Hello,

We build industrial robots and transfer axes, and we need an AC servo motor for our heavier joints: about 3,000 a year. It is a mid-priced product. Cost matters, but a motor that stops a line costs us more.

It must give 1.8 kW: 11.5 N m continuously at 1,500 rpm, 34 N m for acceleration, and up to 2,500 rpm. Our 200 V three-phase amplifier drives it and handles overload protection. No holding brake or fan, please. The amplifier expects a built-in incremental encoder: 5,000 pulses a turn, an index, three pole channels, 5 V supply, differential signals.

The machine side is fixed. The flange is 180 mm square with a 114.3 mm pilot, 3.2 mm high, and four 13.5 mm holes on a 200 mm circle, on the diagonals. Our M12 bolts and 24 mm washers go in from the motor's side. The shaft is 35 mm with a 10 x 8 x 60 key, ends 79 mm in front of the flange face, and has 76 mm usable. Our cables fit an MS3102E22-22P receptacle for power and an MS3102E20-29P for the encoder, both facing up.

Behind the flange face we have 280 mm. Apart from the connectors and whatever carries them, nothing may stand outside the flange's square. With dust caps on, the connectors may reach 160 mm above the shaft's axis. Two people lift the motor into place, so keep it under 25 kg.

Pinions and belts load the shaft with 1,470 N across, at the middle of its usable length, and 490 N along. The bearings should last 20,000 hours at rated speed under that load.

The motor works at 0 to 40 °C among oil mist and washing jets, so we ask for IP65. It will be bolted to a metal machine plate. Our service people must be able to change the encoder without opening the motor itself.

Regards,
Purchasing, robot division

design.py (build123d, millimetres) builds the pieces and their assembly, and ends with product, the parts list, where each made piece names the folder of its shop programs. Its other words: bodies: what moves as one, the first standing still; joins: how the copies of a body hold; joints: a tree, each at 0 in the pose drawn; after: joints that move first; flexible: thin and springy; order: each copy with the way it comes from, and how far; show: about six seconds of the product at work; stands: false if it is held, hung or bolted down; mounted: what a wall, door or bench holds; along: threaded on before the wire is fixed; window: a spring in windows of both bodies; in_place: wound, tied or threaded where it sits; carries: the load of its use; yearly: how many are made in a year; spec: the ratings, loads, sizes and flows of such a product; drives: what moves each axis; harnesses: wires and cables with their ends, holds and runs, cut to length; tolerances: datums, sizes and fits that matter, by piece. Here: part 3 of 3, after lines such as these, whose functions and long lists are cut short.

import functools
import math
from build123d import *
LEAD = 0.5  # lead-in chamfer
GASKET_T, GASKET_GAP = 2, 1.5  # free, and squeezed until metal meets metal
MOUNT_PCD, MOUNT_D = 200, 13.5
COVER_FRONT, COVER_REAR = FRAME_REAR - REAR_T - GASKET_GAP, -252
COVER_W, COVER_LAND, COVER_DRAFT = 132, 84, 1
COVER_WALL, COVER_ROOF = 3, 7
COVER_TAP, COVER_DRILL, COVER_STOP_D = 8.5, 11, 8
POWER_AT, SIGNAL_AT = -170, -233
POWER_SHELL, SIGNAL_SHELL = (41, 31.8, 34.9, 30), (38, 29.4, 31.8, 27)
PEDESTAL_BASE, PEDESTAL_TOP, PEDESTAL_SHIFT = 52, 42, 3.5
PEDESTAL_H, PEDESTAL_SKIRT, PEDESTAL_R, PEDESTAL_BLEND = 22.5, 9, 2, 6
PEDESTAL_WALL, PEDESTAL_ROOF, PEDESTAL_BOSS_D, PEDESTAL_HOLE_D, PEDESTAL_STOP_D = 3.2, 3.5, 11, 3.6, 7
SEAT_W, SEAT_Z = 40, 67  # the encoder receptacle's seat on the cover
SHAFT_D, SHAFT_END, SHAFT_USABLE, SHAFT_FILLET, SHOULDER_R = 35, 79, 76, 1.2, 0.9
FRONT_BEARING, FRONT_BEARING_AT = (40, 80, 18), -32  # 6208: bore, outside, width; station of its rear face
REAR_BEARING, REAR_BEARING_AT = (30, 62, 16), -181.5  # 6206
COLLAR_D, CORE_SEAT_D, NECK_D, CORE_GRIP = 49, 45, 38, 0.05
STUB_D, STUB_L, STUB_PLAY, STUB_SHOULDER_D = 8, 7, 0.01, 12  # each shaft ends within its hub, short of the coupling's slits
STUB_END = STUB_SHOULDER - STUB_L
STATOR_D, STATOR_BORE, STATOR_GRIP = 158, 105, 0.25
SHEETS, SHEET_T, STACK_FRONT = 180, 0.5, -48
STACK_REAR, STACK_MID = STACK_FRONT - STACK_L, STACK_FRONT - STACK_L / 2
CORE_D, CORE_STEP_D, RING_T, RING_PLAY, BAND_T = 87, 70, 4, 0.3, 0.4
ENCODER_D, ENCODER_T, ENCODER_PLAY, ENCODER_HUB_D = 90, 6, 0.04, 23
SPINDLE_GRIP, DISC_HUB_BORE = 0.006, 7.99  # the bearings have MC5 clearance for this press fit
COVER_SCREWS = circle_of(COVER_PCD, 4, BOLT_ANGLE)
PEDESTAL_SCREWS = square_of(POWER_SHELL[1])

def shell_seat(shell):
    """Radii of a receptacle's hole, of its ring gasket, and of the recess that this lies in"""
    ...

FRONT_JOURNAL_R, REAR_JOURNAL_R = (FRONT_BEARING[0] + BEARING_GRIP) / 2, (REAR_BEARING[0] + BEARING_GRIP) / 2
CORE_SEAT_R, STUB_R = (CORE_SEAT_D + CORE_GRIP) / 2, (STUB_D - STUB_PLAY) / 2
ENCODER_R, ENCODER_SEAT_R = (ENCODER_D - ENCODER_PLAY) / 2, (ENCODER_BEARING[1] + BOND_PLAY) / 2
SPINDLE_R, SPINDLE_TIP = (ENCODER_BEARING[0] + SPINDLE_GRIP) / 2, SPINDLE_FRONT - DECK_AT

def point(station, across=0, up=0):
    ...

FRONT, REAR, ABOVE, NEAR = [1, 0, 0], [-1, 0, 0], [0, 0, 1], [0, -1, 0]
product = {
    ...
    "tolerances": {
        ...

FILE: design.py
        "Encoder cover": {"general": "ISO 2768-mK", "datums": [[0, (COVER_WALL - COVER_W) / 2, 0]],
                          "features": [*[{"at": [x + COVER_STOP_D / 2 - LEAD, y, GASKET_GAP], "place": 0.05} for x, y in COVER_SCREWS],
                                       {"at": [shell_seat(SIGNAL_SHELL)[1], SEAT_Z - GASKET_GAP, SIGNAL_AT - COVER_FRONT], "place": 0.05}]},
        "Pedestal": {"general": "ISO 2768-mK", "datums": [[0, (PEDESTAL_BASE - PEDESTAL_WALL) / 2, 0]],
                     "features": [*[{"at": [x + PEDESTAL_STOP_D / 2 - LEAD, y, -GASKET_GAP], "place": 0.05} for x, y in PEDESTAL_SCREWS],
                                  {"at": [shell_seat(POWER_SHELL)[1], 0, PEDESTAL_H - GASKET_GAP], "place": 0.05}]},
        "Shaft": {"general": "ISO 2768-mK",
                  "features": [{"at": [SHAFT_D / 2, 0, SHAFT_END / 2], "size": [0, 0.01], "ra": 0.8},
                               {"at": [FRONT_JOURNAL_R, 0, FRONT_BEARING_AT + 9], "size": [-0.008, 0.003], "ra": 0.4},
                               {"at": [REAR_JOURNAL_R, 0, REAR_BEARING_AT + 8], "size": [-0.008, 0.001], "ra": 0.4},
                               {"at": [CORE_SEAT_R, 0, STACK_MID], "size": "js5"}, {"at": [STUB_R, 0, STUB_END + STUB_L / 2], "size": "js6"}]},
        # A carbide lamination die holds the rim for the shrink fit, which centres, holds and cools the stack
        "Stator lamination": {"general": "ISO 2768-mK", "features": [{"at": [0, -(STATOR_D + STATOR_GRIP) / 2, SHEET_T / 2], "size": [-0.03, 0.03]}]},
        "Rotor core": {"general": "ISO 2768-mK", "features": [{"at": [0, CORE_SEAT_D / 2, 0], "size": "JS7"}, {"at": [0, CORE_D / 2, 0], "size": "h8"}]},
        "Encoder housing": {"general": "ISO 2768-fH",
                            "features": [{"at": [0, ENCODER_R, ENCODER_T - 2], "size": "h8"}, {"at": [0, ENCODER_SEAT_R, ENCODER_T], "size": "JS7"}]},
        "Encoder shaft": {"general": "ISO 2768-fH",
                          "features": [{"at": [SPINDLE_R, 0, ENCODER_T], "size": "js5"}, {"at": [STUB_R, 0, SPINDLE_TIP - 4], "size": "h7"}]},
        "Disc hub": {"general": "ISO 2768-fH", "features": [{"at": [DISC_HUB_BORE / 2, 0, 0], "size": "JS6"}]},
    },
    "stands": False,
    "mounted": ["Front bracket-1"],
    "carries": [{"on": ["Shaft-1"], "newtons": 1470}],
    "spec": {"grams": 22000, "volts": 200, "watts": 1800, "ip": 65, "rpm": 2500, "celsius": [0, 40],
             "ambient": 75,  # the air round the boards at rated load, with the flange on a machine's plate
             "mates": [["Front bracket-1", f"PCD {MOUNT_PCD}"]],
             "loads": [{"on": "Shaft-1", "newtons": 1470, "way": [0, 0, -1], "at": point(SHAFT_END - SHAFT_USABLE / 2)},
                       {"on": "Shaft-1", "newtons": 490, "way": REAR, "at": point(SHAFT_END)}, {"joint": "shaft", "newton_metres": 34}]},
}
